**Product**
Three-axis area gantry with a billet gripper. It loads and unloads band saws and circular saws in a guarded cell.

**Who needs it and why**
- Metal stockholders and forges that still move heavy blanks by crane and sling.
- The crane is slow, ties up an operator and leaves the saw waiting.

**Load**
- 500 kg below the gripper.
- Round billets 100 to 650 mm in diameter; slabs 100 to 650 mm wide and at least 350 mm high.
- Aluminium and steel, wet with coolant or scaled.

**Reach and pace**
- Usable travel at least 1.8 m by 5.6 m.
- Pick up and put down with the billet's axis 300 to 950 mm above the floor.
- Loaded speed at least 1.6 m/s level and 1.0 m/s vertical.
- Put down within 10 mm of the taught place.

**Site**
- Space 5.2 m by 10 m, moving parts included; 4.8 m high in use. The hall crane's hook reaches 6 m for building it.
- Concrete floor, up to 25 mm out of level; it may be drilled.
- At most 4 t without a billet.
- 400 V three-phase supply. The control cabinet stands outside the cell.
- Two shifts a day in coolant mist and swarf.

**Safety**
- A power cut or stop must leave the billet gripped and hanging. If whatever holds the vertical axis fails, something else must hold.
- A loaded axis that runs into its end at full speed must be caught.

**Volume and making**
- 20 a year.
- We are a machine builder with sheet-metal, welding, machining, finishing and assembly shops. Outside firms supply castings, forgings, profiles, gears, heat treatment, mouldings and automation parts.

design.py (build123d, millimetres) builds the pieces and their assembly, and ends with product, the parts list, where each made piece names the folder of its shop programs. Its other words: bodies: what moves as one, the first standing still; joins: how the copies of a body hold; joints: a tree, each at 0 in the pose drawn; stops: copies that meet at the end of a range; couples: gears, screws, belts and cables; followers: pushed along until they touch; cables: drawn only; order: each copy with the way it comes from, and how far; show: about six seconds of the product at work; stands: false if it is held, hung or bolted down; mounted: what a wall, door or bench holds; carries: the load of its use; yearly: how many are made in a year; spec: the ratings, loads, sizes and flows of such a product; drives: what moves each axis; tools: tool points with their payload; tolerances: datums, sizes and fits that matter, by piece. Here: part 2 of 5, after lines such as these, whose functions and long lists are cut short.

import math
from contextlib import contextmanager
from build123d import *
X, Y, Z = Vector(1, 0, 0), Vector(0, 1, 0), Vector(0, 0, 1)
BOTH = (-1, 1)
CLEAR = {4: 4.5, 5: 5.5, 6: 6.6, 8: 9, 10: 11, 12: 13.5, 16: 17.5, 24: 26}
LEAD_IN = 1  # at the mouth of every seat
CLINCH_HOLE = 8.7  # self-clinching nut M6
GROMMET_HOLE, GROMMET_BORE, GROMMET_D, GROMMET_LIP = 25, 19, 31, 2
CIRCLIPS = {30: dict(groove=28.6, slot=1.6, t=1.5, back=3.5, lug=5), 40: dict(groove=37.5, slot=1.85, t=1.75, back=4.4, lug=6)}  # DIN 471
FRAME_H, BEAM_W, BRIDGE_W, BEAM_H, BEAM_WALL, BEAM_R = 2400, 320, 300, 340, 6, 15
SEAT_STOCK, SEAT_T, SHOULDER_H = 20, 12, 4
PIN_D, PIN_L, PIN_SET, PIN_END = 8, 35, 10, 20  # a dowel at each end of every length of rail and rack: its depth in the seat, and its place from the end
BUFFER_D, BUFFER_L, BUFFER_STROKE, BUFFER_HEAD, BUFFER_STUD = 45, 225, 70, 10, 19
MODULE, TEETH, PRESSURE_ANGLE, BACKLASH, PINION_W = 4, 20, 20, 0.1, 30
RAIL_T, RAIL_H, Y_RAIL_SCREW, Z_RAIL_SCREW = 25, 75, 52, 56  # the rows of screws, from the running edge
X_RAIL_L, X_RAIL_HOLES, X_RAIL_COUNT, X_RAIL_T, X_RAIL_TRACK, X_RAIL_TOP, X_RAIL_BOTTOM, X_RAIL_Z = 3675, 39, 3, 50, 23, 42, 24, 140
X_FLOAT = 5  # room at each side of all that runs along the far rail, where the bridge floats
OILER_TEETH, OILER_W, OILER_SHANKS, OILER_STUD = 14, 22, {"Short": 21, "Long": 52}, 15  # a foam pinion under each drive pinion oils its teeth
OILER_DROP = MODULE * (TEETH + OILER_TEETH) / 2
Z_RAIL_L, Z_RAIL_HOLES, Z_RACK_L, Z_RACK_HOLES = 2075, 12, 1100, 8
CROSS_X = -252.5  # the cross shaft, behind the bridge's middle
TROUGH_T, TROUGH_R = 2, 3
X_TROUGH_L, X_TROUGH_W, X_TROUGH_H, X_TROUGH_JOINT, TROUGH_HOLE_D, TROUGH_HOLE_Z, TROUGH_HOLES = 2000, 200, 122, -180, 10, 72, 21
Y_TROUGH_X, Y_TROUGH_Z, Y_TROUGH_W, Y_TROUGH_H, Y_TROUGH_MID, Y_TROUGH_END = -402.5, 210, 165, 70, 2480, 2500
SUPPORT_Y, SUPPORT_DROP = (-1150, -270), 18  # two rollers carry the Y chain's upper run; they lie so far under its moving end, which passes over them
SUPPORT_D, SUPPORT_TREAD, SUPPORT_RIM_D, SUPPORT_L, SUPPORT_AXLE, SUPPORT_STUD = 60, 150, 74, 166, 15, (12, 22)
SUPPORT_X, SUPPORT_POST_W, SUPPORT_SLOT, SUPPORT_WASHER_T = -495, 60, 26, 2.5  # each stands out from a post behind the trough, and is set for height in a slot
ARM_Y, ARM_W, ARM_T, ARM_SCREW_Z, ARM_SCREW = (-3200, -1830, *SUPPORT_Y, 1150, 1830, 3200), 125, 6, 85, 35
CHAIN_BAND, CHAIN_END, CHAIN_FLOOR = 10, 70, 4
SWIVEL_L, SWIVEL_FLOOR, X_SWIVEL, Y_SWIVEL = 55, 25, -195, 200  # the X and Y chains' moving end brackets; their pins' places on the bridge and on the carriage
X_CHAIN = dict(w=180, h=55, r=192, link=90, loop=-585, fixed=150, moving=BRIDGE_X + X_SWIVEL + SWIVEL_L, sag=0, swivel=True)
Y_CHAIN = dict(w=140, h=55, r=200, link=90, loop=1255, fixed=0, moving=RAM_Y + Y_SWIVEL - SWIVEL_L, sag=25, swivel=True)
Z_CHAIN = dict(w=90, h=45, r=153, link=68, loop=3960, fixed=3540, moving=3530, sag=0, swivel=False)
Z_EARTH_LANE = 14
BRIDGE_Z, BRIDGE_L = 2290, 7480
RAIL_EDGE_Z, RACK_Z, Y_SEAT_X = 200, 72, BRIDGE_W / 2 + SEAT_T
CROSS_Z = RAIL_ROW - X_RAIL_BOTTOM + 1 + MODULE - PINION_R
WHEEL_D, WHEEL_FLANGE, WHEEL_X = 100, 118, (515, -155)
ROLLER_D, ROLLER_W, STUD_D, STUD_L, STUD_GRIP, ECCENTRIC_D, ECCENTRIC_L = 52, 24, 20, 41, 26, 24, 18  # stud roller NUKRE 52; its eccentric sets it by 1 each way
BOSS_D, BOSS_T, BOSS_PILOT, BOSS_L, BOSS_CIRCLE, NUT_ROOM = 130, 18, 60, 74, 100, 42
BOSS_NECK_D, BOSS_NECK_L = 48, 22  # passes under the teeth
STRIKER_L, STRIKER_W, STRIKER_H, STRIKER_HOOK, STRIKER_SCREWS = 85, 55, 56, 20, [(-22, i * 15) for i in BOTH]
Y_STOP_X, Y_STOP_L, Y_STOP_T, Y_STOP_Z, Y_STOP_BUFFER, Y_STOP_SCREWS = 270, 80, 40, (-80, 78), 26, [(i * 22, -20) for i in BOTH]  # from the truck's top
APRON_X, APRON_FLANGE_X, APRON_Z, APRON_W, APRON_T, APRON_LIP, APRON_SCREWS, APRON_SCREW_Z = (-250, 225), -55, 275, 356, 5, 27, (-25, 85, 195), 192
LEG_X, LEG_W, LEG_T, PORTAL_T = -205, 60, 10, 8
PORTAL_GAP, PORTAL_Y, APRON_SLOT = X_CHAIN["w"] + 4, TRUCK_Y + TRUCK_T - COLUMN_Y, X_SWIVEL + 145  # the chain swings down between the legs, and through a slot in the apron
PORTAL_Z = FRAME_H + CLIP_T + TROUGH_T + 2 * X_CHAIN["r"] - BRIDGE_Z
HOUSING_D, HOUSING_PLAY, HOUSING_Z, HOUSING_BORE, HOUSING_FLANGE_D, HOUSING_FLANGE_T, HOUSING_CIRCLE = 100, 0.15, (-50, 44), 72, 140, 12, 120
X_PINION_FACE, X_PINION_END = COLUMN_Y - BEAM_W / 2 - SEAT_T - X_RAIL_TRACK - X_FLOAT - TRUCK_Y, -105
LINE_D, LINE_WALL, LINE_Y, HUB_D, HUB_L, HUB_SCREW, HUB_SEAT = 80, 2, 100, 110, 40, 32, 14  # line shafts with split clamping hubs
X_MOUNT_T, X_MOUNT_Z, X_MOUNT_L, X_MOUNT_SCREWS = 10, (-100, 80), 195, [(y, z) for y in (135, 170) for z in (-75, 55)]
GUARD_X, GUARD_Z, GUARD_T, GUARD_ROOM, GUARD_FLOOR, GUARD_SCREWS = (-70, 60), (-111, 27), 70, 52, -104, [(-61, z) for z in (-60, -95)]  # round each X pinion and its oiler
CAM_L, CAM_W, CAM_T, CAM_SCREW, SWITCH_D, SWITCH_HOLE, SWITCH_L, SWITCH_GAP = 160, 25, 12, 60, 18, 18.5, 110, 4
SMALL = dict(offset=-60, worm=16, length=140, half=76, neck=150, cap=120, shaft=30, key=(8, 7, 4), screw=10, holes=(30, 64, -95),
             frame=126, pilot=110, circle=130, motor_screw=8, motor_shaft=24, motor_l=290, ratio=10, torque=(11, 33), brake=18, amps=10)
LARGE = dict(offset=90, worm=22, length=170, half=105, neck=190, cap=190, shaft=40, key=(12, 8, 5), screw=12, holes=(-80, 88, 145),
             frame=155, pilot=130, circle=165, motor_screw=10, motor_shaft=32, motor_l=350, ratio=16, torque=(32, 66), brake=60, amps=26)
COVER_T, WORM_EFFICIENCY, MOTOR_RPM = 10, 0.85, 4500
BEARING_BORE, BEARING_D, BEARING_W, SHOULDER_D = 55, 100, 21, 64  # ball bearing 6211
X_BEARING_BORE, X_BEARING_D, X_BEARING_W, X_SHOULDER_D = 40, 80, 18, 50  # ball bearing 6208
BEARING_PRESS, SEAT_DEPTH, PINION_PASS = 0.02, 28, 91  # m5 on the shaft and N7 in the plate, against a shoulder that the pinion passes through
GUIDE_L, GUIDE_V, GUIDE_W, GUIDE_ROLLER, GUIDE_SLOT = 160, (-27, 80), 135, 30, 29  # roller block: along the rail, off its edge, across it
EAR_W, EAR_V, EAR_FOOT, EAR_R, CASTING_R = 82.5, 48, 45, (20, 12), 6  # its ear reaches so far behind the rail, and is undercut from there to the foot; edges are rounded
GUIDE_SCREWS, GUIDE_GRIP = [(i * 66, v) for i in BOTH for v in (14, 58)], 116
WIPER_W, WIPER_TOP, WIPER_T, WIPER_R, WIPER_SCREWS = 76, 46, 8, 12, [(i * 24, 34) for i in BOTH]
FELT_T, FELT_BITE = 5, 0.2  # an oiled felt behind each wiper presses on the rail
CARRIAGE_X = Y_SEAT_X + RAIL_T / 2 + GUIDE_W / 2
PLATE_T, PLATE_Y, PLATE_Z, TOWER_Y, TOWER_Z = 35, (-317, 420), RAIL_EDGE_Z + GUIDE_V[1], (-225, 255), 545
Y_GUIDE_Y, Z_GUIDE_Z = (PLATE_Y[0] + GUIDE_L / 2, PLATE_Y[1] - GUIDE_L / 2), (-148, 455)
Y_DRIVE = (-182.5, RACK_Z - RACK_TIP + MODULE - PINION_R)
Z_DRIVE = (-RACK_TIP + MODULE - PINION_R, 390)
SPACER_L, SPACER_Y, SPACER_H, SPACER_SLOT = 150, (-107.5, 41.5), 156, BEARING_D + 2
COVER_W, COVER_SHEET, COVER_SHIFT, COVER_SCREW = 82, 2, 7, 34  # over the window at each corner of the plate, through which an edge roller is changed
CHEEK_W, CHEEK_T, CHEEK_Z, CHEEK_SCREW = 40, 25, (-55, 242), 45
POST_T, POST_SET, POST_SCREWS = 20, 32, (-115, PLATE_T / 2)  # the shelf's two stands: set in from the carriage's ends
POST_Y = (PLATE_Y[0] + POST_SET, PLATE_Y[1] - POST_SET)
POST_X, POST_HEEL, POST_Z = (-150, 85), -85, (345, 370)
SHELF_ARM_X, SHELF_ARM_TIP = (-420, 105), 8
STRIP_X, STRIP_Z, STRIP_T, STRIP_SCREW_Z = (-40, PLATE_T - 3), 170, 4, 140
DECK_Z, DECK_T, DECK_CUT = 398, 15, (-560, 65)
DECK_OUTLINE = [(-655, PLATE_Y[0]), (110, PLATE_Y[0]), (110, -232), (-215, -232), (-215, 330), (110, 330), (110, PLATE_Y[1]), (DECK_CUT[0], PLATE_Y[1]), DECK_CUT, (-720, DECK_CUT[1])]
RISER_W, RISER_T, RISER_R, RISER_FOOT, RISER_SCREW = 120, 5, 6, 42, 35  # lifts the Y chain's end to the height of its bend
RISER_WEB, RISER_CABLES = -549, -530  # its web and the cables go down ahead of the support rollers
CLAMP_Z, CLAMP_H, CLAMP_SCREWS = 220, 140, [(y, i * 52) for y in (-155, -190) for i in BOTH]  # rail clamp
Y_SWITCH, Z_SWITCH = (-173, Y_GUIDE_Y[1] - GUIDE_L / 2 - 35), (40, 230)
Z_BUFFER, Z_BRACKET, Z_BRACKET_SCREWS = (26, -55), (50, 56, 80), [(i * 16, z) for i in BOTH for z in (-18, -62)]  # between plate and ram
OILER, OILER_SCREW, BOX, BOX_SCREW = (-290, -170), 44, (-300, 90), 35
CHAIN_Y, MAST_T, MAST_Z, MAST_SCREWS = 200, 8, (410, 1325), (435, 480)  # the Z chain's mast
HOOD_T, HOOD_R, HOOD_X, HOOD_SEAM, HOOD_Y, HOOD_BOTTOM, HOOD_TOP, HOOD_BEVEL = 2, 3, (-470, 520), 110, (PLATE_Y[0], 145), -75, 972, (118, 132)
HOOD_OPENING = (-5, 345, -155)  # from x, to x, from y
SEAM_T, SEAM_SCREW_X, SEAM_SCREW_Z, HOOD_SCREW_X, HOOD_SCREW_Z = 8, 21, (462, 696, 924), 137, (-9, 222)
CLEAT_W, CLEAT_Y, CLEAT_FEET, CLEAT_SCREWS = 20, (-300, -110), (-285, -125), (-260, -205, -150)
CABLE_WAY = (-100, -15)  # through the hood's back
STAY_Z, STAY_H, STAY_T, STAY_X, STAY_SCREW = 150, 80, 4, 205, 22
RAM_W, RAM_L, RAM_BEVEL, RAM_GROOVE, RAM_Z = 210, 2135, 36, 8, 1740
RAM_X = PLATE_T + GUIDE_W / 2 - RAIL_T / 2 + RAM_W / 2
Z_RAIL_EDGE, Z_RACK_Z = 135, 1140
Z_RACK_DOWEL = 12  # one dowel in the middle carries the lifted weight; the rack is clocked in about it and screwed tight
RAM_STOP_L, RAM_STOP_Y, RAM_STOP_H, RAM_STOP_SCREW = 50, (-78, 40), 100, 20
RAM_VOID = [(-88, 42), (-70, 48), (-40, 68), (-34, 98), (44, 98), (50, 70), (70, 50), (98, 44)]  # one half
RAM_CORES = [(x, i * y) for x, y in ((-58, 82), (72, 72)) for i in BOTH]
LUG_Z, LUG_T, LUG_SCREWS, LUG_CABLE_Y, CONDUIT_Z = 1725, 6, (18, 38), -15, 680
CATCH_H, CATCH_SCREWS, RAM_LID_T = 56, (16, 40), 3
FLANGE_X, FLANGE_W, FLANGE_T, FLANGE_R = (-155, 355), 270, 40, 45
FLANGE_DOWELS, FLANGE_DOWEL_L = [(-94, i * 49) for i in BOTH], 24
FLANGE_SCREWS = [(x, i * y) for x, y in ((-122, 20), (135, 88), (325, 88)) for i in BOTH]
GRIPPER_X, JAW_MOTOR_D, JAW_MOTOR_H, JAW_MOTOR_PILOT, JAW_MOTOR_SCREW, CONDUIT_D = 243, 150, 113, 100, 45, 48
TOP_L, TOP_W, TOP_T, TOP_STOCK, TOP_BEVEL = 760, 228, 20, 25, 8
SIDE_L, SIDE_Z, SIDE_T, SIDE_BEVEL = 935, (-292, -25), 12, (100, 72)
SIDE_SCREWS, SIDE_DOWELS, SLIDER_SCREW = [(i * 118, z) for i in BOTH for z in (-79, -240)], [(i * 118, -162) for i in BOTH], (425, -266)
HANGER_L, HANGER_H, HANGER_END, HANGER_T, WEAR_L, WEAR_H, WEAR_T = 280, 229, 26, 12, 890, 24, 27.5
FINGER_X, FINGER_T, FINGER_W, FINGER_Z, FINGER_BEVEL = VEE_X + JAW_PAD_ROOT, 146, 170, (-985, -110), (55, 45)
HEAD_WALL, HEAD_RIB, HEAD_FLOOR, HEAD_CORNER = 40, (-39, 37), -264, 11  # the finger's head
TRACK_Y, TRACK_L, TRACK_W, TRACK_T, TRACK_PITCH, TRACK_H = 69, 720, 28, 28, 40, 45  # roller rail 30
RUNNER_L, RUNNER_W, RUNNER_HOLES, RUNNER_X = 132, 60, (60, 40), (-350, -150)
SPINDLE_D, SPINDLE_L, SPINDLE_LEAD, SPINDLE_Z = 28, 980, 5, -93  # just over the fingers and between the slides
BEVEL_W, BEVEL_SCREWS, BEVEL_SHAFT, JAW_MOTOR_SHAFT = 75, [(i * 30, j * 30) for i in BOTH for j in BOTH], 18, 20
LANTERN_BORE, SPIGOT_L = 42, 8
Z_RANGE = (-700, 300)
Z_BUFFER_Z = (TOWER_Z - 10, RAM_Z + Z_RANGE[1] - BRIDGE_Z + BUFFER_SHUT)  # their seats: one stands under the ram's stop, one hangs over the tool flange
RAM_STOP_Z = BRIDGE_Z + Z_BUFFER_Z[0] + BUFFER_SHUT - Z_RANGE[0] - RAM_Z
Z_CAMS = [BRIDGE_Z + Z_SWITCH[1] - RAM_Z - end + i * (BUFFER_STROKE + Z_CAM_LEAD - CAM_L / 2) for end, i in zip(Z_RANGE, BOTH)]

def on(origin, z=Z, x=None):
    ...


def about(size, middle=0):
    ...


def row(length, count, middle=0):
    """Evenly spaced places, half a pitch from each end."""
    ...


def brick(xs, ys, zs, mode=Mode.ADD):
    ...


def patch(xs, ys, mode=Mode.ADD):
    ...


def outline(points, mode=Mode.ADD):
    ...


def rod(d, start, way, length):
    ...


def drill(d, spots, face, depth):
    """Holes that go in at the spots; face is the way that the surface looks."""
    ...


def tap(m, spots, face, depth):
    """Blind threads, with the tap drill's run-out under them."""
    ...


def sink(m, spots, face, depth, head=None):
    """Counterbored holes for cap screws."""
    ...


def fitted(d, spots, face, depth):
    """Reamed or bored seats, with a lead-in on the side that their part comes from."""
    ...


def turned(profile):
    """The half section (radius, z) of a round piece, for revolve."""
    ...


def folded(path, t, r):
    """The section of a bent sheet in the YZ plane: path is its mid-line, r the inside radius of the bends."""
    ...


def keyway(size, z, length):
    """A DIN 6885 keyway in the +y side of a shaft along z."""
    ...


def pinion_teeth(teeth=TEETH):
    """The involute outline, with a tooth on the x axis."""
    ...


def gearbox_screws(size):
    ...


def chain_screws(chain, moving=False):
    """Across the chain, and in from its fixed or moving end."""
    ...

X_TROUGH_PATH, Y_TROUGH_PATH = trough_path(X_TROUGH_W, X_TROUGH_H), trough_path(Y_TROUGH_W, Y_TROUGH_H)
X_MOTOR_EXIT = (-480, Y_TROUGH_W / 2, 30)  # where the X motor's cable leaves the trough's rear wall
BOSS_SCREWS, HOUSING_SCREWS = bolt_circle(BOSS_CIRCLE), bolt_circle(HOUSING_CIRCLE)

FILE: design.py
BOSS_PROFILE = [(NUT_ROOM / 2, -BOSS_T), (BOSS_D / 2 - 3, -BOSS_T), (BOSS_D / 2, 3 - BOSS_T), (BOSS_D / 2, 0), (BOSS_PILOT / 2 - 0.02, 0), (BOSS_PILOT / 2 - 0.02, BOSS_L - BOSS_NECK_L - 6),
                (BOSS_NECK_D / 2, BOSS_L - BOSS_NECK_L), (BOSS_NECK_D / 2, BOSS_L - 1), (BOSS_NECK_D / 2 - 1, BOSS_L), (ECCENTRIC_D / 2 + LEAD_IN, BOSS_L),
                (ECCENTRIC_D / 2, BOSS_L - LEAD_IN), (ECCENTRIC_D / 2, BOSS_L - STUD_GRIP), (NUT_ROOM / 2, BOSS_L - STUD_GRIP)]


def make_roller_flange():
    """Carries the counter roller under an X rail."""
    with BuildPart() as flange:
        revolve(turned(BOSS_PROFILE), Axis.Z)
        sink(8, [(x, y, -BOSS_T) for x, y in BOSS_SCREWS], -Z, BOSS_T)
    return flange.part


def make_striker():
    """Hooks over the truck's edge at x = 0 and meets the buffer; it also catches under the rail if a roller fails."""
    with BuildPart() as block:
        brick((STRIKER_HOOK - STRIKER_L, STRIKER_HOOK), about(STRIKER_H), (0, STRIKER_W))
        brick((0, STRIKER_HOOK), about(STRIKER_H), (-STRIKER_HOOK, 0))
        sink(12, [(x, y, STRIKER_W) for x, y in STRIKER_SCREWS], Z, STRIKER_W)
    return block.part


X_HOSE_Y = OILER_SHANKS["Short"] / 2  # off the truck's outer face


def make_pinion_guard():
    """Fills the gap between truck and runway round an X pinion, up to the rail. It fits either way round: one hole in its floor takes the oil hose, the other drains."""
    with BuildPart() as guard:
        brick(GUARD_X, about(GUARD_T), GUARD_Z)
        with BuildSketch(Plane.XZ):
            patch(about(2 * GUARD_ROOM), (GUARD_FLOOR, GUARD_Z[1] + 20))
            fillet(vertices(), 12)
        extrude(amount=GUARD_T, both=True, mode=Mode.SUBTRACT)
        for j in BOTH:
            tap(6, [(x, j * GUARD_T / 2, z) for x, z in GUARD_SCREWS], Y * j, 13)
            drill(CLEAR[8], [(0, j * (GUARD_T / 2 - X_HOSE_Y), GUARD_Z[0])], -Z, GUARD_FLOOR - GUARD_Z[0])
    return guard.part


def make_buffer_block():
    """On the truck's outer face; the buffer lies over the truck's top."""
    with BuildPart() as block:
        brick(about(Y_STOP_L), about(Y_STOP_T), Y_STOP_Z)
        drill(CLEAR[12], [(x, Y_STOP_T / 2, z) for x, z in Y_STOP_SCREWS], Y, Y_STOP_T)
        drill(12, [(0, Y_STOP_T / 2, Y_STOP_BUFFER)], Y, Y_STOP_T)
    return block.part


X_WIPER_T, X_WIPER_SCREWS = 15, [(i * 22, 35) for i in BOTH]


def make_truck_wiper():
    with BuildPart() as wiper:
        with BuildSketch(Plane.YZ):
            patch(about(76), (-WHEEL_D / 2 - 9, 52))
            patch(about(X_RAIL_T + 2 * X_FLOAT), (-WHEEL_D, 0.3 - WHEEL_D / 2), Mode.SUBTRACT)
        extrude(amount=X_WIPER_T)
        drill(CLEAR[6], [(0, y, z) for y, z in X_WIPER_SCREWS], -X, X_WIPER_T)
    return wiper.part


APRON_PATH = [(APRON_T / 2 - APRON_W, APRON_Z - APRON_LIP), (APRON_T / 2 - APRON_W, APRON_Z - APRON_T / 2), (-APRON_T / 2, APRON_Z - APRON_T / 2), (-APRON_T / 2, APRON_SCREW_Z - 17)]
APRON_R = 6
BRIDGE_EARTH = (-150, PORTAL_Y + 175, APRON_Z)


def make_apron():
    """The shelf over the X trough, on the near truck."""
    with BuildPart() as apron:
        extrude(folded(APRON_PATH, APRON_T, APRON_R).moved(Pos(APRON_X[0], 0, 0)), amount=APRON_X[1] - APRON_X[0])
        brick((APRON_X[0], APRON_FLANGE_X), (-4 * APRON_T, 0), (0, APRON_Z), Mode.SUBTRACT)  # clears the rear roller unit
        brick((APRON_X[0], APRON_SLOT), about(PORTAL_GAP, PORTAL_Y), (0, APRON_Z), Mode.SUBTRACT)
        drill(CLEAR[8], [(x, 0, APRON_SCREW_Z) for x in APRON_SCREWS], Y, APRON_T)
        drill(6, [BRIDGE_EARTH], Z, APRON_T)
    return apron.part


def make_portal_leg():
    with BuildPart() as leg:
        brick(about(LEG_W), about(LEG_T), (0, PORTAL_Z - PORTAL_T - APRON_Z))
    return leg.part


def make_portal_top():
    """Its two arms lie on the legs, and its cross bar carries the chain's end bracket."""
    rear, front = LEG_X - LEG_W / 2, X_SWIVEL + SWIVEL_L
    with BuildPart() as top:
        brick((rear, front), about(PORTAL_GAP + 2 * LEG_T), (-PORTAL_T, 0))
        brick((rear, front - SWIVEL_FLOOR), about(PORTAL_GAP), (-PORTAL_T, 0), Mode.SUBTRACT)
        drill(6, [(front - back, y, 0) for y, back in chain_screws(X_CHAIN, moving=True)], Z, PORTAL_T)
    return top.part


ARM_PATH = [(Y_TROUGH_X - Y_TROUGH_W / 2, Y_TROUGH_Z - ARM_T / 2), (Y_TROUGH_X + Y_TROUGH_W / 2 + 5, Y_TROUGH_Z - ARM_T / 2), (-(BRIDGE_W + ARM_T) / 2, 135), (-(BRIDGE_W + ARM_T) / 2, 60)]
ARM_R = 8
Y_RUN_Z = Y_TROUGH_Z + TROUGH_T + 2 * Y_CHAIN["r"]  # the underside of the Y chain's upper run
SUPPORT_Z = Y_RUN_Z - SUPPORT_DROP - SUPPORT_D / 2
SUPPORT_PATH = [(SUPPORT_X - ARM_T / 2, z) for z in (SUPPORT_Z + SUPPORT_POST_W / 2, Y_TROUGH_Z - ARM_T / 2)] + ARM_PATH[1:]


def trough_arm(path):
    with BuildPart() as arm:
        extrude(folded(path, ARM_T, ARM_R), amount=ARM_W / 2, both=True)
        drill(CLEAR[8], [(i * ARM_SCREW, -BRIDGE_W / 2, ARM_SCREW_Z) for i in BOTH], Y, ARM_T)
        drill(6, [(0, Y_TROUGH_X + i * ARM_SCREW, Y_TROUGH_Z) for i in BOTH], Z, ARM_T)
    return arm.part


def make_trough_arm():
    return trough_arm(ARM_PATH)


def make_support_arm():
    """A trough arm whose end is bent up into a support roller's post."""
    with BuildPart() as arm:
        add(trough_arm(SUPPORT_PATH))
        for i in BOTH:
            brick((i * SUPPORT_POST_W / 2, i * ARM_W / 2), (SUPPORT_X - ARM_T, ARM_PATH[0][0]), (0, Y_RUN_Z), Mode.SUBTRACT)
        fillet(arm.edges().filter_by(Axis.Y).group_by(Axis.Z)[-1], ARM_R)
        with BuildSketch(Plane((0, SUPPORT_X, SUPPORT_Z), x_dir=Z, z_dir=-Y)):
            SlotOverall(SUPPORT_SLOT, CLEAR[SUPPORT_STUD[0]])
        extrude(amount=ARM_T, mode=Mode.SUBTRACT)
    return arm.part


END_TROUGH_Y = (Y_TROUGH_MID + Y_TROUGH_END) / 2


def y_trough(length, middle):
    with BuildPart() as trough:
        extrude(folded(Y_TROUGH_PATH, TROUGH_T, TROUGH_R), amount=length / 2, both=True)
        drill(CLEAR[6], [(y - middle, i * ARM_SCREW, 0) for y in ARM_Y if abs(y - middle) < length / 2 for i in BOTH], -Z, TROUGH_T)
        drill(TROUGH_HOLE_D, [(x, Y_TROUGH_W / 2, Y_TROUGH_H / 2) for x in row(length, length // 200)], Y, Y_TROUGH_W)
        if middle == 0:
            drill(CLINCH_HOLE, [(Y_CHAIN["fixed"] + back, y, 0) for y, back in chain_screws(Y_CHAIN)], -Z, TROUGH_T)
            drill(GROMMET_HOLE, [X_MOTOR_EXIT], Y, TROUGH_T)
    return trough.part


def make_middle_trough():
    return y_trough(Y_TROUGH_MID, 0)


def make_end_trough():
    return y_trough(Y_TROUGH_END, END_TROUGH_Y)


X_GEARBOX_Y = (SMALL["length"] + COVER_T) / 2
X_MOUNT_PATH = [(X_GEARBOX_Y + X_MOUNT_T / 2, X_MOUNT_L), (X_GEARBOX_Y + X_MOUNT_T / 2, X_MOUNT_T / 2), (190, X_MOUNT_T / 2)]
X_MOUNT_R = 12


def make_gearbox_bracket():
    """Holds the X gearbox on the back of the bridge; x is up, z points away from the bridge."""
    axis, face = -CROSS_X - BRIDGE_W / 2, X_GEARBOX_Y
    with BuildPart() as bracket:
        extrude(folded(X_MOUNT_PATH, X_MOUNT_T, X_MOUNT_R).moved(Pos(X_MOUNT_Z[0], 0, 0)), amount=X_MOUNT_Z[1] - X_MOUNT_Z[0])
        drill(46, [(CROSS_Z, face, axis)], -Y, X_MOUNT_T)
        drill(10, [(CROSS_Z + x, face, axis + y) for x, y in gearbox_screws(SMALL)], -Y, X_MOUNT_T)
        drill(CLEAR[8], [(z, y, 0) for y, z in X_MOUNT_SCREWS], -Z, X_MOUNT_T)
    return bracket.part


def stepped(*steps):
    """The half section of a shaft from (diameter, from, to) steps, with a lead-in at each end."""
    points = [(d / 2, z) for d, *ends in steps for z in ends]
    (r0, z0), (r1, z1) = points[0], points[-1]
    return [(0, z0), (r0 - 1, z0), (r0, z0 + 1), *points[1:-1], (r1, z1 - 1), (r1 - 1, z1), (0, z1)]


FIT = 0.02  # off a shaft that slides into its hub
END_THREAD = (10, 24)  # in a shaft's end: size, depth
STUB_D, COLLAR_D, COLLAR_L = SMALL["shaft"] - FIT, 40, 12


def groove(d, z):
    """The step of a circlip's groove that begins at z."""
    return CIRCLIPS[d]["groove"], z, z + CIRCLIPS[d]["slot"]


# From the X gearbox's mounting face; the collar lies against one end of its hollow shaft, the circlip against the other
DRIVE_GROOVE, DRIVE_ENDS = groove(SMALL["shaft"], 2 * X_GEARBOX_Y), about(2 * (LINE_Y + HUB_L), X_GEARBOX_Y)
DRIVE_STEPS = [(STUB_D, DRIVE_ENDS[0], -COLLAR_L), (COLLAR_D, -COLLAR_L, 0), (STUB_D, 0, DRIVE_GROOVE[1]), DRIVE_GROOVE, (STUB_D, DRIVE_GROOVE[2], DRIVE_ENDS[1])]
DRIVE_KEY = (X_GEARBOX_Y, 80)  # middle, length


def make_drive_shaft():
    """Runs right through the X gearbox, with a line shaft clamped on each end."""
    with BuildPart() as shaft:
        revolve(turned(stepped(*DRIVE_STEPS)), Axis.Z)
        keyway(SMALL, *DRIVE_KEY)
    return shaft.part


# From the pinion's outer face: shoulder, bearing, relief, bearing, circlip, and the line shaft's stub
X_SEATS = [(X_BEARING_BORE + BEARING_PRESS, z, z + X_BEARING_W) for z in (X_PINION_FACE - HOUSING_Z[1], X_PINION_FACE - HOUSING_Z[0] - X_BEARING_W)]
X_GROOVE, X_RELIEF_D = groove(X_BEARING_BORE, X_SEATS[1][2]), X_BEARING_BORE - 0.1
X_STUB = (STUB_D, X_GROOVE[1] + 7, X_PINION_FACE - X_PINION_END)
X_SHAFT_STEPS = [(X_SHOULDER_D, PINION_W, X_SEATS[0][1]), X_SEATS[0], (X_RELIEF_D, X_SEATS[0][2], X_SEATS[1][1]), X_SEATS[1], X_GROOVE, (X_RELIEF_D, X_GROOVE[2], X_STUB[1]), X_STUB]


def make_x_pinion():
    """One piece with its shaft."""
    with BuildPart() as pinion:
        extrude(pinion_teeth(), amount=PINION_W)
        for d, start, stop in X_SHAFT_STEPS:
            rod(d, (0, 0, start), Z, stop - start)
        chamfer(pinion.edges().group_by(Axis.Z)[-1], 1)
    return pinion.part


def housing_end(z, way):
    """One end of the pinion housing, where way leads into it: from its outside, over its face, to the floor of the bearing's seat."""
    outside, seat = (HOUSING_D - HOUSING_PLAY) / 2, (X_BEARING_D - BEARING_PRESS) / 2
    return [(outside, z + way), (outside - 1, z), (seat + LEAD_IN, z), (seat, z + way * LEAD_IN), (seat, z + way * X_BEARING_W), (HOUSING_BORE / 2, z + way * X_BEARING_W)]


HOUSING_INNER, HOUSING_OUTER = housing_end(HOUSING_Z[0], 1), housing_end(HOUSING_Z[1], -1)
HOUSING_FLANGE = [((HOUSING_D - HOUSING_PLAY) / 2, -HOUSING_FLANGE_T), (HOUSING_FLANGE_D / 2 - 1, -HOUSING_FLANGE_T), (HOUSING_FLANGE_D / 2, 1 - HOUSING_FLANGE_T), (HOUSING_FLANGE_D / 2, 0), ((HOUSING_D - HOUSING_PLAY) / 2, 0)]


def make_pinion_housing():
    with BuildPart() as housing:
        revolve(turned(HOUSING_INNER[::-1] + HOUSING_FLANGE + HOUSING_OUTER), Axis.Z)
        drill(CLEAR[8], [(x, y, 0) for x, y in HOUSING_SCREWS], Z, HOUSING_FLANGE_T)
    return housing.part


WASHER_D, WASHER_T = 48, 5


def make_end_washer():
    with BuildPart() as washer:
        rod(WASHER_D, (0, 0, 0), Z, WASHER_T)
        drill(CLEAR[10], [(0, 0, 0)], -Z, WASHER_T)
    return washer.part


# ---------------------------------------------------------------- carriage

FACE_ROLLER, ROLLER_ROOM = (RAIL_T + ROLLER_D) / 2, ROLLER_D + 4
Y_GUIDES = [on((-GUIDE_W / 2, y, i * RAIL_EDGE_Z), X, Y * i) for y in Y_GUIDE_Y for i in BOTH]
Z_GUIDES = [on((PLATE_T + GUIDE_W / 2, i * Z_RAIL_EDGE, z), -X, Z * i) for z in Z_GUIDE_Z for i in BOTH]
Y_GEARBOX = on((PLATE_T + SPACER_L, *Y_DRIVE), X, Y)
Z_GEARBOX = on((0, *Z_DRIVE), -X, -Y)
Z_BRACKETS = [on((PLATE_T, Z_BUFFER[1], z), Z * -i, X) for z, i in zip(Z_BUFFER_Z, BOTH)]
Y_OILER, Z_OILER = (0, Y_DRIVE[0], Y_DRIVE[1] - OILER_DROP), (PLATE_T, Z_DRIVE[0], Z_DRIVE[1] - OILER_DROP)


def spots_of(frame, points, x):
    """Where a pattern of the frame meets a face of the carriage plate."""
    return [(x, p.Y, p.Z) for p in ((frame * Pos(*point)).position for point in points)]


EAR = [(GUIDE_V[1], GUIDE_W / 2), (GUIDE_V[1], -EAR_W), (EAR_V, -EAR_W), (GUIDE_V[0], -EAR_FOOT)]  # from the plate over the top to the foot
EDGE_ROLLER = (GUIDE_ROLLER, ROLLER_D / 2)

def roller_block_holes():
    side, (low, high), shoulder = GUIDE_W / 2, GUIDE_V, -ROLLER_W / 2 - 1
    drill(ROLLER_ROOM, [(*EDGE_ROLLER, side)], Z, side - shoulder)
    drill(ECCENTRIC_D, [(*EDGE_ROLLER, -EAR_W)], -Z, EAR_W)
    drill(NUT_ROOM, [(*EDGE_ROLLER, -EAR_W)], -Z, EAR_W + shoulder - STUD_GRIP)
    drill(ECCENTRIC_D, [(-GUIDE_ROLLER, high, i * FACE_ROLLER) for i in BOTH], Y, high + 2)
    drill(NUT_ROOM, [(-GUIDE_ROLLER, high, i * FACE_ROLLER) for i in BOTH], Y, high + 2 - STUD_GRIP)
    sink(12, [(u, v, -EAR_W) for u, v in GUIDE_SCREWS], -Z, EAR_W + side, EAR_W + side - GUIDE_GRIP)
    tap(10, [(GUIDE_L / 2 - POST_SET, high, side + POST_SCREWS[0])], Y, 21)
    for i in BOTH:
        tap(6, [(i * GUIDE_L / 2, v, w) for w, v in WIPER_SCREWS], X * i, 15)


def make_roller_block(ear=True):
    """Holds three stud rollers round a rail's edge: x runs along the rail to the outer end, y away from its edge, and the +z face lies on the plate.
    Without its ear, it is the square blank as drilled."""
    low = GUIDE_V[0]
    with BuildPart() as block:
        with BuildSketch(Plane.YZ):
            outline((EAR if ear else EAR[:2] + [(low, -EAR_W)]) + [(low, GUIDE_W / 2)])
            for corner, r in zip(EAR[1:3], EAR_R * ear):
                fillet(vertices().sort_by_distance(corner)[0], r)
        extrude(amount=GUIDE_L / 2, both=True)
        if ear:
            fillet(block.edges().group_by(Axis.X)[-1].filter_by(lambda e: e.center().Y > low + 1 and e.center().Z < GUIDE_W / 2 - 1), CASTING_R)
        brick(about(GUIDE_L), (low, 2), about(GUIDE_SLOT), Mode.SUBTRACT)
        brick(about(ROLLER_ROOM, -GUIDE_ROLLER), (low, -2), about(2 * EAR_W), Mode.SUBTRACT)
        roller_block_holes()
    return block.part


def make_mirrored_roller_block(ear=True):
    with BuildPart() as block:
        mirror(make_roller_block(ear), Plane.YZ)
    return block.part


def wiper_plate(t, gap):
    with BuildPart() as wiper:
        with BuildSketch():
            patch(about(WIPER_W), (GUIDE_V[0], WIPER_TOP))
            fillet(vertices().group_by(Axis.Y)[-1], WIPER_R)
            patch(about(RAIL_T + 2 * gap), (GUIDE_V[0], gap), Mode.SUBTRACT)
        extrude(amount=t)
        drill(CLEAR[6], [(w, v, 0) for w, v in WIPER_SCREWS], -Z, t)
    return wiper.part


def make_rail_wiper():
    return wiper_plate(WIPER_T, 0.3)


def make_rail_felt():
    """Soaked in oil, and renewed with the lubricators' cartridges."""
    return wiper_plate(FELT_T, -FELT_BITE)


def make_buffer_bracket():
    """Its back lies on x = 0, and a Z buffer stands on z = 0."""
    depth, width, height = Z_BRACKET
    with BuildPart() as bracket:
        brick((0, depth), about(width), (-height, 0))
        sink(10, [(depth, y, z) for y, z in Z_BRACKET_SCREWS], X, depth)
        tap(12, [(Z_BUFFER[0], 0, 0)], Z, BUFFER_STUD + 5)
    return bracket.part


STAY_SCREWS = [(HOOD_Y[1] + 35, STAY_Z + i * STAY_SCREW) for i in BOTH]


WINDOWS = [(y + j * GUIDE_ROLLER, i * (RAIL_EDGE_Z + ROLLER_D / 2)) for y, j in zip(Y_GUIDE_Y, BOTH) for i in BOTH]
COVERS = [(y - math.copysign(COVER_SHIFT, y), z) for y, z in WINDOWS]


def make_carriage_plate():
    (left, right), (tower_left, tower_right) = PLATE_Y, TOWER_Y
    with BuildPart() as plate:
        with BuildSketch(Plane.YZ):
            outline([(left, -PLATE_Z), (right, -PLATE_Z), (right, PLATE_Z), (tower_right, PLATE_Z), (tower_right, TOWER_Z), (tower_left, TOWER_Z), (tower_left, PLATE_Z), (left, PLATE_Z)])
            fillet(vertices().filter_by(lambda v: left < v.X < right), 12)
            fillet(vertices().filter_by(lambda v: v.X < left + 1 or v.X > right - 1), CASTING_R + 2)
        extrude(amount=PLATE_T)
        fillet(plate.edges().group_by(Axis.X)[-1], CASTING_R)
        for spot, face in (((PLATE_T, *Y_DRIVE), X), ((0, *Z_DRIVE), -X)):
            fitted(BEARING_D - BEARING_PRESS, [spot], face, SEAT_DEPTH)
            drill(PINION_PASS, [spot], face, PLATE_T)
        drill(ROLLER_ROOM, [(0, y, z) for y, z in WINDOWS], -X, PLATE_T)
        tap(5, [(PLATE_T, y, z + i * COVER_SCREW) for y, z in COVERS for i in BOTH], X, 11)
        tap(12, [spot for guide in Y_GUIDES for spot in spots_of(guide, GUIDE_SCREWS, 0)], -X, 27)
        drill(12, [spot for guide in Z_GUIDES for spot in spots_of(guide, GUIDE_SCREWS, 0)] + spots_of(Z_GEARBOX, gearbox_screws(LARGE), 0), -X, PLATE_T)
        drill(CLEAR[10], spots_of(Y_GEARBOX, gearbox_screws(SMALL), 0), -X, PLATE_T)
        tap(10, [(POST_SCREWS[1], y, PLATE_Z) for y in POST_Y], Z, 21)
        drill(10, [(0, y, CLAMP_Z + z) for y, z in CLAMP_SCREWS] + [(0, CHAIN_Y, z) for z in MAST_SCREWS], -X, PLATE_T)
        drill(6, [(0, y, z) for y, z in STAY_SCREWS], -X, PLATE_T)
        drill(SWITCH_HOLE, [(0, *Z_SWITCH)], -X, PLATE_T)
        drill(10, [spot for bracket in Z_BRACKETS for spot in spots_of(bracket, [(0, y, z) for y, z in Z_BRACKET_SCREWS], 0)], -X, PLATE_T)
        for spot, face in ((Y_OILER, -X), (Z_OILER, X)):
            tap(10, [spot], face, OILER_STUD + 4)
        for y, face in zip(PLATE_Y, (-Y, Y)):
            tap(6, [(PLATE_T / 2, y, i * STRIP_SCREW_Z) for i in BOTH], face, 14)
    return plate.part


def make_roller_cover():
    with BuildPart() as cover:
        with BuildSketch(Plane.YZ):
            RectangleRounded(COVER_W, COVER_W, 10)
        extrude(amount=COVER_SHEET)
        drill(CLEAR[5], [(0, 0, i * COVER_SCREW) for i in BOTH], -X, COVER_SHEET)
    return cover.part


CHEEK_SCREWS = [Y_DRIVE[1] + i * CHEEK_SCREW for i in BOTH]


def make_cheek():
    """On the gearbox's spacer, just inside the hood, which is screwed to it."""
    with BuildPart() as cheek:
        brick(about(CHEEK_W), (0, CHEEK_T), CHEEK_Z)
        sink(8, [(0, 0, z) for z in CHEEK_SCREWS], -Y, CHEEK_T)
        drill(8, [(0, 0, z) for z in HOOD_SCREW_Z], -Y, CHEEK_T)
    return cheek.part


def stand_plate(points, screws):
    """One of the three flat pieces that stand on each other under the shelf; the screws pass through them all."""
    top = max(z for _, z in points)
    with BuildPart() as plate:
        with BuildSketch(Plane.XZ):
            outline(points)
            fillet(vertices(), 3)
        extrude(amount=POST_T / 2, both=True)
        drill(CLEAR[10], [(x, 0, top) for x in screws], Z, top - PLATE_Z)
    return plate.part


def make_post_foot():
    rear, front, top = POST_HEEL + 1, POST_X[1], POST_Z[0]
    return stand_plate([(rear, PLATE_Z), (PLATE_T, PLATE_Z), (front, top - 20), (front, top), (rear, top)], POST_SCREWS[1:])


def make_shelf_post():
    """Low and stepped: its heel stands on the roller block, and its beam lies on the foot."""
    (rear, front), (under, top), ear = POST_X, POST_Z, EAR_R[0]
    return stand_plate([(rear + ear, PLATE_Z), (POST_HEEL, PLATE_Z), (POST_HEEL, under), (front, under), (front, top), (rear, top), (rear, PLATE_Z + ear)], POST_SCREWS)


def make_shelf_arm():
    """A rib under the shelf's overhang."""
    (rear, front), foot = SHELF_ARM_X, POST_Z[1]
    return stand_plate([(POST_X[0], foot), (front, foot), (front, DECK_Z), (rear, DECK_Z), (rear, DECK_Z - SHELF_ARM_TIP)], POST_SCREWS)


def make_end_strip():
    with BuildPart() as strip:
        with BuildSketch(Plane.XZ):
            patch(STRIP_X, about(2 * STRIP_Z))
            fillet(vertices(), 4)
        extrude(amount=STRIP_T / 2, both=True)
        drill(CLEAR[6], [(PLATE_T / 2, STRIP_T / 2, i * STRIP_SCREW_Z) for i in BOTH], Y, STRIP_T)
    return strip.part


def make_gearbox_spacer():
    """Between the plate and the Y gearbox, open toward the ram; z runs along the pinion shaft."""
    with BuildPart() as spacer:
        brick(SPACER_Y, about(SPACER_H), (0, SPACER_L))
        brick((-SPACER_SLOT / 2, SPACER_Y[1]), about(SPACER_SLOT), (0, SPACER_L), Mode.SUBTRACT)
        for z, face in ((0, -Z), (SPACER_L, Z)):
            tap(10, [(x, y, z) for x, y in gearbox_screws(SMALL)], face, 26)
        tap(8, [(SPACER_Y[0], i * CHEEK_SCREW, HOOD_SCREW_X - PLATE_T) for i in BOTH], -X, 18)
    return spacer.part


def pinion_shaft_steps(size, seat, hub):
    """From the pinion's outer face: its bearing begins at seat, the gearbox at hub."""
    neck = [(size["shaft"] + 8, seat + BEARING_W, hub)]
    return [(SHOULDER_D, PINION_W, seat), (BEARING_BORE + BEARING_PRESS, seat, seat + BEARING_W), *neck, (size["shaft"] - FIT, hub, hub + size["length"] + COVER_T - 2)]


Y_PINION_X, Z_PINION_X = Y_SEAT_X + 2 - CARRIAGE_X, RAM_X - RAM_W / 2 - 2  # their outer faces
Y_SHAFT_STEPS = pinion_shaft_steps(SMALL, PLATE_T - SEAT_DEPTH - Y_PINION_X, PLATE_T + SPACER_L - Y_PINION_X)
Z_SHAFT_STEPS = pinion_shaft_steps(LARGE, Z_PINION_X - SEAT_DEPTH, Z_PINION_X)
Y_SHAFT_KEY, Z_SHAFT_KEY = (Y_SHAFT_STEPS[-1][1] + 50, 80), (Z_SHAFT_STEPS[-1][1] + 65, 110)


def pinion_shaft(size, steps, key):
    end = steps[-1][2]
    with BuildPart() as shaft:
        extrude(pinion_teeth(), amount=PINION_W)
        for d, start, stop in steps:
            rod(d, (0, 0, start), Z, stop - start)
        chamfer(shaft.edges().group_by(Axis.Z)[-1], 1)
        keyway(size, *key)
        tap(END_THREAD[0], [(0, 0, end)], Z, END_THREAD[1])
    return shaft.part


def make_y_pinion_shaft():
    return pinion_shaft(SMALL, Y_SHAFT_STEPS, Y_SHAFT_KEY)


def make_z_pinion_shaft():
    return pinion_shaft(LARGE, Z_SHAFT_STEPS, Z_SHAFT_KEY)


Y_CHAIN_X, Y_CHAIN_END = Y_TROUGH_X - CARRIAGE_X, Y_SWIVEL - SWIVEL_L
RISER_H, RISER_Y = Y_RUN_Z - DECK_Z - DECK_T, Y_CHAIN_END + SWIVEL_FLOOR - RISER_W / 2
RISER_PATH = [(RISER_WEB + RISER_FOOT, RISER_T / 2), (RISER_WEB, RISER_T / 2), (RISER_WEB, RISER_H - RISER_T / 2), (Y_CHAIN_X - Y_CHAIN["w"] / 2, RISER_H - RISER_T / 2)]
RISER_SCREWS = [(RISER_WEB + 0.7 * RISER_FOOT, RISER_Y + i * RISER_SCREW) for i in BOTH]
CLEAT_X = HOOD_X[0] + HOOD_T + CLEAT_W / 2
CARRIAGE_EARTH = (-500, 12)


def make_chain_riser():
    """Its top reaches back over the support rollers; y is the carriage's x."""
    with BuildPart() as riser:
        extrude(folded(RISER_PATH, RISER_T, RISER_R), amount=RISER_W / 2, both=True)
        drill(CLEAR[6], [(RISER_Y - y, x, 0) for x, y in RISER_SCREWS], -Z, RISER_T)
        drill(6, [(RISER_Y - Y_CHAIN_END - back, Y_CHAIN_X + x, RISER_H) for x, back in chain_screws(Y_CHAIN, moving=True)], Z, RISER_T)
    return riser.part


def make_shelf():
    """Its rear edge is cut back beside the riser, to clear the Y chain's bend."""
    with BuildPart() as shelf:
        with BuildSketch():
            outline(DECK_OUTLINE)
            fillet(vertices(), 6)
        extrude(amount=DECK_T)
        drill(CLEAR[10], [(x, y, 0) for x in POST_SCREWS for y in POST_Y], -Z, DECK_T)
        fittings = RISER_SCREWS + [(CLEAT_X, y) for y in CLEAT_FEET]
        fittings += [(OILER[0], OILER[1] + i * OILER_SCREW) for i in BOTH] + [(BOX[0] + i * BOX_SCREW, BOX[1] - 42 * i) for i in BOTH]
        drill(6, [(x, y, 0) for x, y in fittings + [CARRIAGE_EARTH]], -Z, DECK_T)
    return shelf.part


SWITCH_FACE, SWITCH_Z, SWITCH_T = Y_GUIDE_Y[1] - GUIDE_L / 2, RAIL_EDGE_Z + 22, 4
SWITCH_PATH = [(-55, SWITCH_T / 2 + 45), (-SWITCH_T / 2, SWITCH_T / 2 + 45), (-SWITCH_T / 2, 0)]


def make_switch_bracket():
    with BuildPart() as bracket:
        extrude(folded(SWITCH_PATH, SWITCH_T, SWITCH_T).moved(Pos(Y_SWITCH[0] - 20, 0, 0)), amount=-Y_SWITCH[0] - 5)
        drill(CLEAR[6], [(w - GUIDE_W / 2, 0, RAIL_EDGE_Z + v - SWITCH_Z) for w, v in WIPER_SCREWS], Y, SWITCH_T)
        drill(SWITCH_HOLE, [(Y_SWITCH[0], Y_SWITCH[1] - SWITCH_FACE, SWITCH_PATH[0][1] + SWITCH_T / 2)], Z, SWITCH_T)
    return bracket.part


MAST_SLOT = (600, 820)


def make_chain_mast():
    with BuildPart() as mast:
        with BuildSketch(Plane.YZ):
            patch(about(Z_CHAIN["w"]), MAST_Z)
            with Locations((0, sum(MAST_SLOT) / 2)):
                SlotOverall(MAST_SLOT[1] - MAST_SLOT[0], 44, rotation=90, mode=Mode.SUBTRACT)
        extrude(amount=-MAST_T)
        drill(CLEAR[10], [(0, 0, z) for z in MAST_SCREWS], X, MAST_T)
        drill(6, [(0, y, Z_CHAIN["fixed"] - BRIDGE_Z + back) for y, back in chain_screws(Z_CHAIN)], X, MAST_T)
    return mast.part


# ---------------------------------------------------------------- hood

def hood_edge(end, inset):
    """The outline of the front (1) or rear (-1) shell, from its lower corner over the bevel to the seam."""
    wall, bottom = (HOOD_X[1], HOOD_BOTTOM) if end > 0 else (HOOD_X[0], DECK_Z + DECK_T)
    angle = math.atan2(*HOOD_BEVEL)
    return [(wall - end * inset, bottom), (wall - end * inset, HOOD_TOP - HOOD_BEVEL[1] - inset * math.tan(angle / 2)),
            (wall - end * (HOOD_BEVEL[0] + inset * math.tan(math.pi / 4 - angle / 2)), HOOD_TOP - inset), (HOOD_SEAM + end * 0.5, HOOD_TOP - inset)]


FRONT_PATH, REAR_PATH = hood_edge(1, HOOD_T / 2), hood_edge(-1, HOOD_T / 2)
HOOD_INSIDE = HOOD_Y[1] - HOOD_Y[0] - 2 * HOOD_T
CLEAT_Z = DECK_Z + DECK_T + CLEAT_W / 2


def hood_wrap(path):
    """Wall, bevel and roof of a shell; x runs from the carriage's right to its left."""
    with BuildPart() as wrap:
        extrude(folded(path, HOOD_T, HOOD_R).moved(Pos(HOOD_T - HOOD_Y[1], 0, 0)), amount=HOOD_INSIDE)
        brick((-HOOD_Y[1], -HOOD_OPENING[2]), HOOD_OPENING[:2], (HOOD_TOP - HOOD_T, HOOD_TOP), Mode.SUBTRACT)
        if path is REAR_PATH:
            drill(CLEAR[6], [(-y, HOOD_X[0], CLEAT_Z) for y in CLEAT_SCREWS], -Y, HOOD_T)
            brick([-y for y in CABLE_WAY], (HOOD_X[0], HOOD_X[0] + HOOD_T), (DECK_Z, DECK_Z + 65), Mode.SUBTRACT)
    return wrap.part


def make_front_hood_wrap():
    return hood_wrap(FRONT_PATH)


def make_rear_hood_wrap():
    return hood_wrap(REAR_PATH)


def make_front_hood_left_side():
    edge = hood_edge(1, 0)
    with BuildPart() as side:
        with BuildSketch(Plane.XZ):
            outline(edge + [(edge[-1][0], HOOD_BOTTOM)])
        extrude(amount=-HOOD_T)
        drill(CLEAR[8], [(HOOD_SEAM + SEAM_SCREW_X, 0, z) for z in SEAM_SCREW_Z] + [(HOOD_SCREW_X, 0, z) for z in HOOD_SCREW_Z], -Y, HOOD_T)
    return side.part


def make_rear_hood_left_side():
    edge = hood_edge(-1, 0)
    with BuildPart() as side:
        with BuildSketch(Plane.XZ):
            outline(edge + [(edge[-1][0], edge[0][1])])
        extrude(amount=-HOOD_T)
        drill(CLEAR[8], [(HOOD_SEAM - SEAM_SCREW_X, 0, z) for z in SEAM_SCREW_Z], -Y, HOOD_T)
    return side.part


def make_front_hood_right_side():
    slot_end, blocks = RAM_Z + LUG_Z + Z_RANGE[0] - BRIDGE_Z - 15, PLATE_T + GUIDE_W + 15
    with BuildPart() as side:  # open for the roller blocks and the chain's lug
        with BuildSketch(Plane.XZ):
            outline(hood_edge(1, 0)[:3] + [(HOOD_OPENING[1], HOOD_TOP), (HOOD_OPENING[1], slot_end), (blocks, slot_end), (blocks, HOOD_BOTTOM)])
        extrude(amount=HOOD_T)
        drill(CLINCH_HOLE, [(STAY_X, 0, z) for _, z in STAY_SCREWS], Y, HOOD_T)
    return side.part


def make_rear_hood_right_side():
    edge, lug = hood_edge(-1, 0), RAM_X + RAM_W / 2 - 8
    with BuildPart() as side:  # open for the carriage plate
        with BuildSketch(Plane.XZ):
            outline(edge[:3] + [(lug, HOOD_TOP), (lug, TOWER_Z + 15), (-10, TOWER_Z + 15), (-10, edge[0][1])])
        extrude(amount=HOOD_T)
    return side.part


def make_seam_strip():
    with BuildPart() as strip:
        brick(about(4 * SEAM_SCREW_X), (0, SEAM_T), (SEAM_SCREW_Z[0] - 25, SEAM_SCREW_Z[-1] + 25))
        drill(8, [(i * SEAM_SCREW_X, 0, z) for i in BOTH for z in SEAM_SCREW_Z], -Y, SEAM_T)
    return strip.part


def make_hood_cleat():
    with BuildPart() as cleat:
        brick(about(CLEAT_W), CLEAT_Y, about(CLEAT_W))
        drill(CLEAR[6], [(0, y, CLEAT_W / 2) for y in CLEAT_FEET], Z, CLEAT_W)
        drill(6, [(CLEAT_W / 2, y, 0) for y in CLEAT_SCREWS], X, CLEAT_W)
    return cleat.part


STAY_PATH = [(55, STAY_T / 2), (STAY_T / 2, STAY_T / 2), (STAY_T / 2, STAY_X - PLATE_T + 20)]


def make_hood_stay():
    with BuildPart() as stay:
        extrude(folded(STAY_PATH, STAY_T, STAY_T), amount=STAY_H / 2, both=True)
        drill(CLEAR[6], [(z - STAY_Z, y - HOOD_Y[1], 0) for y, z in STAY_SCREWS], -Z, STAY_T)
        drill(CLEAR[6], [(z - STAY_Z, 0, STAY_X - PLATE_T) for _, z in STAY_SCREWS], -Y, STAY_T)
    return stay.part


# ---------------------------------------------------------------- ram

def ram_outline(grooves=True, stock=0):
    half, seat, back = RAM_W / 2, RAIL_T - RAM_W / 2, Z_RAIL_EDGE - RAIL_H
    flat, deep = half - RAM_BEVEL, half - RAM_GROOVE
    side = [p for x in (-52, 55) for p in ((x, half), (x, deep), (x + RAM_GROOVE, deep), (x + RAM_GROOVE, half))] if grooves else []
    front = [(half, 55 + RAM_GROOVE), (deep, 55 + RAM_GROOVE), (deep, 55), (half, 55)] if grooves else []
    points = [(-half - stock, back + stock), (seat - stock, back + stock), (seat - stock, half), *side, (flat, half), (half, flat), *front]
    return points + [(x, -y) for x, y in points[::-1]]


RAM_HOLLOW = RAM_VOID + [(x, -y) for x, y in RAM_VOID[::-1]]
Z_RAIL_SCREWS = row(Z_RAIL_L, Z_RAIL_HOLES, Z_RAIL_L / 2)
RAM_STOP_SCREWS = [(i * 22, RAM_STOP_Z + z) for i in BOTH for z in (RAM_STOP_SCREW, RAM_STOP_H - RAM_STOP_SCREW)]
CONDUIT_SCREWS = [(i * 36, CONDUIT_Z) for i in BOTH]
LUG_SCREW_Z = LUG_Z + 25
RAM_CABLE_HOLES = [(RAM_W / 2, LUG_CABLE_Y, LUG_SCREW_Z), (RAM_W / 2, 0, CONDUIT_Z)]
RAM_FRONT_WALL, RAM_EARTH = RAM_W / 2 - RAM_VOID[-1][0], (CHAIN_Y + Z_EARTH_LANE, 13)  # on the chain's lug


def make_ram():
    half, seat, rail_y = RAM_W / 2, RAIL_T - RAM_W / 2, Z_RAIL_EDGE - Z_RAIL_SCREW
    back_wall = half + RAM_VOID[0][0]
    with BuildPart() as ram:
        with BuildSketch():
            outline(ram_outline())
            outline(RAM_HOLLOW, Mode.SUBTRACT)
        extrude(amount=RAM_L)
        tap(8, [(seat, i * rail_y, z) for i in BOTH for z in Z_RAIL_SCREWS] + [(seat, -rail_y, RAM_L - CATCH_H + z) for z in CATCH_SCREWS], -X, 17)
        drill(8, [(-half, 0, z) for z in row(Z_RACK_L, Z_RACK_HOLES, Z_RACK_Z)], -X, back_wall)
        drill(10, [(-half, y, z) for y, z in RAM_STOP_SCREWS], -X, back_wall)
        tap(6, [(-half, Z_SWITCH[0], z + i * CAM_SCREW) for z in Z_CAMS for i in BOTH], -X, 12)
        fitted(Z_RACK_DOWEL, [(-half, 0, Z_RACK_Z)], -X, back_wall)
        drill(6, [(half, y, LUG_SCREW_Z) for y in LUG_SCREWS] + [(half, y, z) for y, z in CONDUIT_SCREWS], X, RAM_FRONT_WALL)
        drill(GROMMET_HOLE, RAM_CABLE_HOLES, X, RAM_FRONT_WALL)
        tap(16, [(x, y, 0) for x, y in RAM_CORES], -Z, 40)
        fitted(PIN_D, [(x, y, 0) for x, y in FLANGE_DOWELS], -Z, FLANGE_DOWEL_L / 2 + 4)
        tap(8, [(x, y, RAM_L) for x, y in RAM_CORES[2:]], Z, 16)
    return ram.part


def make_ram_lid():
    with BuildPart() as lid:
        with BuildSketch():
            outline(ram_outline(grooves=False))
        extrude(amount=RAM_LID_T)
        drill(CLEAR[8], [(x, y, 0) for x, y in RAM_CORES[2:]], -Z, RAM_LID_T)
    return lid.part


def make_ram_catch():
    """Stands past the left rail's end, so that the ram can't leave its rollers."""
    with BuildPart() as catch:
        brick((-RAIL_T, 0), (-Z_RAIL_SCREW - 12, RAIL_H - Z_RAIL_SCREW), (0, CATCH_H))
        sink(8, [(-RAIL_T, 0, z) for z in CATCH_SCREWS], -X, RAIL_T)
    return catch.part


def make_ram_stop():
    with BuildPart() as stop:
        brick((-RAM_STOP_L, 0), RAM_STOP_Y, (0, RAM_STOP_H))
        sink(10, [(-RAM_STOP_L, y, z - RAM_STOP_Z) for y, z in RAM_STOP_SCREWS], -X, RAM_STOP_L, 16)
    return stop.part


def make_chain_lug():
    near, far = about(Z_CHAIN["w"], CHAIN_Y)
    chain_end = Z_CHAIN["moving"] - RAM_Z - LUG_Z
    with BuildPart() as lug:
        with BuildSketch(Plane.YZ):
            outline([(5, 0), (far, 0), (far, chain_end + CHAIN_END), (near, chain_end + CHAIN_END), (near, 50), (5, 50)])
            fillet(vertices(), 4)
        extrude(amount=LUG_T)
        drill(CLEAR[6], [(0, y, LUG_SCREW_Z - LUG_Z) for y in LUG_SCREWS], -X, LUG_T)
        drill(6, [(0, CHAIN_Y + y, chain_end + back) for y, back in chain_screws(Z_CHAIN)] + [(0, *RAM_EARTH)], -X, LUG_T)
    return lug.part


JAW_MOTOR_SCREWS = [(i * JAW_MOTOR_SCREW, j * JAW_MOTOR_SCREW) for i in BOTH for j in BOTH]


def make_tool_flange():
    with BuildPart() as flange:
        with BuildSketch():
            patch(FLANGE_X, about(FLANGE_W))
            fillet(vertices(), FLANGE_R)
        extrude(amount=-FLANGE_T)
        fitted(JAW_MOTOR_PILOT, [(GRIPPER_X, 0, 0)], Z, FLANGE_T)
        sink(16, [(x, y, -FLANGE_T) for x, y in RAM_CORES], -Z, FLANGE_T, 20)
        drill(CLEAR[12], [(x, y, 0) for x, y in FLANGE_SCREWS], Z, FLANGE_T)
        tap(8, [(GRIPPER_X + x, y, 0) for x, y in JAW_MOTOR_SCREWS], Z, 18)
        fitted(PIN_D, [(x, y, 0) for x, y in FLANGE_DOWELS], Z, FLANGE_T)
    return flange.part


# ---------------------------------------------------------------- gripper

TRACK_SCREWS = row(TRACK_L, TRACK_L // TRACK_PITCH)
RUNNER_STOP_L, RUNNER_STOP_W, RUNNER_STOP_H, RUNNER_STOP_SCREW = 20, 42, 25, 11
RUNNER_STOP = ((TRACK_L + RUNNER_STOP_L) / 2, (TRACK_W - RUNNER_STOP_W) / 2 - TRACK_Y - 1.5)
RUNNER_STOP_SPOTS = [(s * RUNNER_STOP[0], s * RUNNER_STOP[1] + i * RUNNER_STOP_SCREW) for s in BOTH for i in BOTH]
TOP_UNDER = -TOP_T - SHOULDER_H
TOP_SLOTS = [about(BEVEL_W + 1)] + [(i * (TRACK_Y - TRACK_W / 2), i * (TRACK_Y + RUNNER_W / 2 + 1)) for i in BOTH]


def make_gripper_top(bevel=TOP_BEVEL):
    """Its top is faced and its three seats are milled after welding; each rail lies against a shoulder."""
    with BuildPart() as top:
        brick(about(TOP_L), about(TOP_W), (TOP_UNDER, 0))
        if bevel:
            chamfer(top.edges().group_by(Axis.Z)[-1], bevel)
        for slot in TOP_SLOTS:
            brick(about(TOP_L), slot, (TOP_UNDER, -TOP_T), Mode.SUBTRACT)
        fitted(LANTERN_BORE, [(0, 0, 0)], Z, TOP_T)
        sink(8, [(x, y, 0) for x, y in BEVEL_SCREWS], Z, TOP_T)
        drill(12, [(x - GRIPPER_X, y, 0) for x, y in FLANGE_SCREWS], Z, TOP_T)
        tap(8, [(x, i * TRACK_Y, -TOP_T) for x in TRACK_SCREWS for i in BOTH] + [(x, y, -TOP_T) for x, y in RUNNER_STOP_SPOTS], -Z, 14)
    return top.part


RING_BORE, RING_FOOT = 36, -TOP_T - SPIGOT_L
RING_PROFILE = [(RING_BORE / 2, RING_FOOT), (LANTERN_BORE / 2 - FIT - 1, RING_FOOT), (LANTERN_BORE / 2 - FIT, RING_FOOT + 1), (LANTERN_BORE / 2 - FIT, 0), (JAW_MOTOR_PILOT / 2 - FIT, 0),
                (JAW_MOTOR_PILOT / 2 - FIT, SPIGOT_L - 1), (JAW_MOTOR_PILOT / 2 - FIT - 1, SPIGOT_L), (RING_BORE / 2, SPIGOT_L)]


def make_centring_ring():
    """Brings the tool flange with the motor, the top plate and the lantern onto one axis."""
    with BuildPart() as part:
        revolve(turned(RING_PROFILE), Axis.Z)
    return part.part


BEVEL_TOP = SPINDLE_Z + BEVEL_W / 2


def make_lantern():
    """Holds the bevel box off the top plate, round the coupling. One bore takes both spigots."""
    with BuildPart() as lantern:
        brick(about(BEVEL_W), about(BEVEL_W), (BEVEL_TOP, -TOP_T))
        for z, face in ((-TOP_T, Z), (BEVEL_TOP, -Z)):
            fitted(LANTERN_BORE, [(0, 0, z)], face, -TOP_T - BEVEL_TOP)
        drill(CLEAR[8], [(x, y, -TOP_T) for x, y in BEVEL_SCREWS], Z, -TOP_T - BEVEL_TOP)
    return lantern.part

def make_hanger():
    """A web welded along the top plate, which carries the jaws' moment; a side plate is screwed and pinned to it."""
    half = [(TOP_L / 2, TOP_UNDER), (TOP_L / 2, TOP_UNDER - HANGER_END), (HANGER_L / 2, TOP_UNDER - HANGER_H)]
    with BuildPart() as hanger:
        with BuildSketch(Plane.XZ):
            outline(half + [(-x, z) for x, z in half[::-1]])
        extrude(amount=HANGER_T / 2, both=True)
        drill(12, [(x, HANGER_T / 2, z) for x, z in SIDE_SCREWS], Y, HANGER_T)
        drill(8, [(x, HANGER_T / 2, z) for x, z in SIDE_DOWELS], Y, HANGER_T)
    return hanger.part


def make_gripper_side():
    bottom, top = SIDE_Z
    half = [(SIDE_L / 2, bottom), (SIDE_L / 2, top - SIDE_BEVEL[1]), (SIDE_L / 2 - SIDE_BEVEL[0], top)]
    with BuildPart() as side:
        with BuildSketch(Plane.XZ):
            outline(half + [(-x, z) for x, z in half[::-1]])
            fillet(vertices().group_by(Axis.Y)[0], 8)
            fillet(vertices().filter_by(lambda v: v.Y > bottom / 2), 40)
        extrude(amount=SIDE_T)
        drill(CLEAR[12], [(x, 0, z) for x, z in SIDE_SCREWS], Y, SIDE_T)
        fitted(8, [(x, -SIDE_T, z) for x, z in SIDE_DOWELS], -Y, SIDE_T)
        drill(CLEAR[8], [(i * SLIDER_SCREW[0], 0, SLIDER_SCREW[1]) for i in BOTH], Y, SIDE_T)
    return side.part


def make_wear_strip():
    """Keeps a finger off the side plate when it is knocked sideways."""
    with BuildPart() as strip:
        brick(about(WEAR_L), (0, WEAR_T), about(WEAR_H))
        tap(8, [(i * SLIDER_SCREW[0], 0, 0) for i in BOTH], -Y, 21)
    return strip.part


POCKET_L = FINGER_T - HEAD_WALL
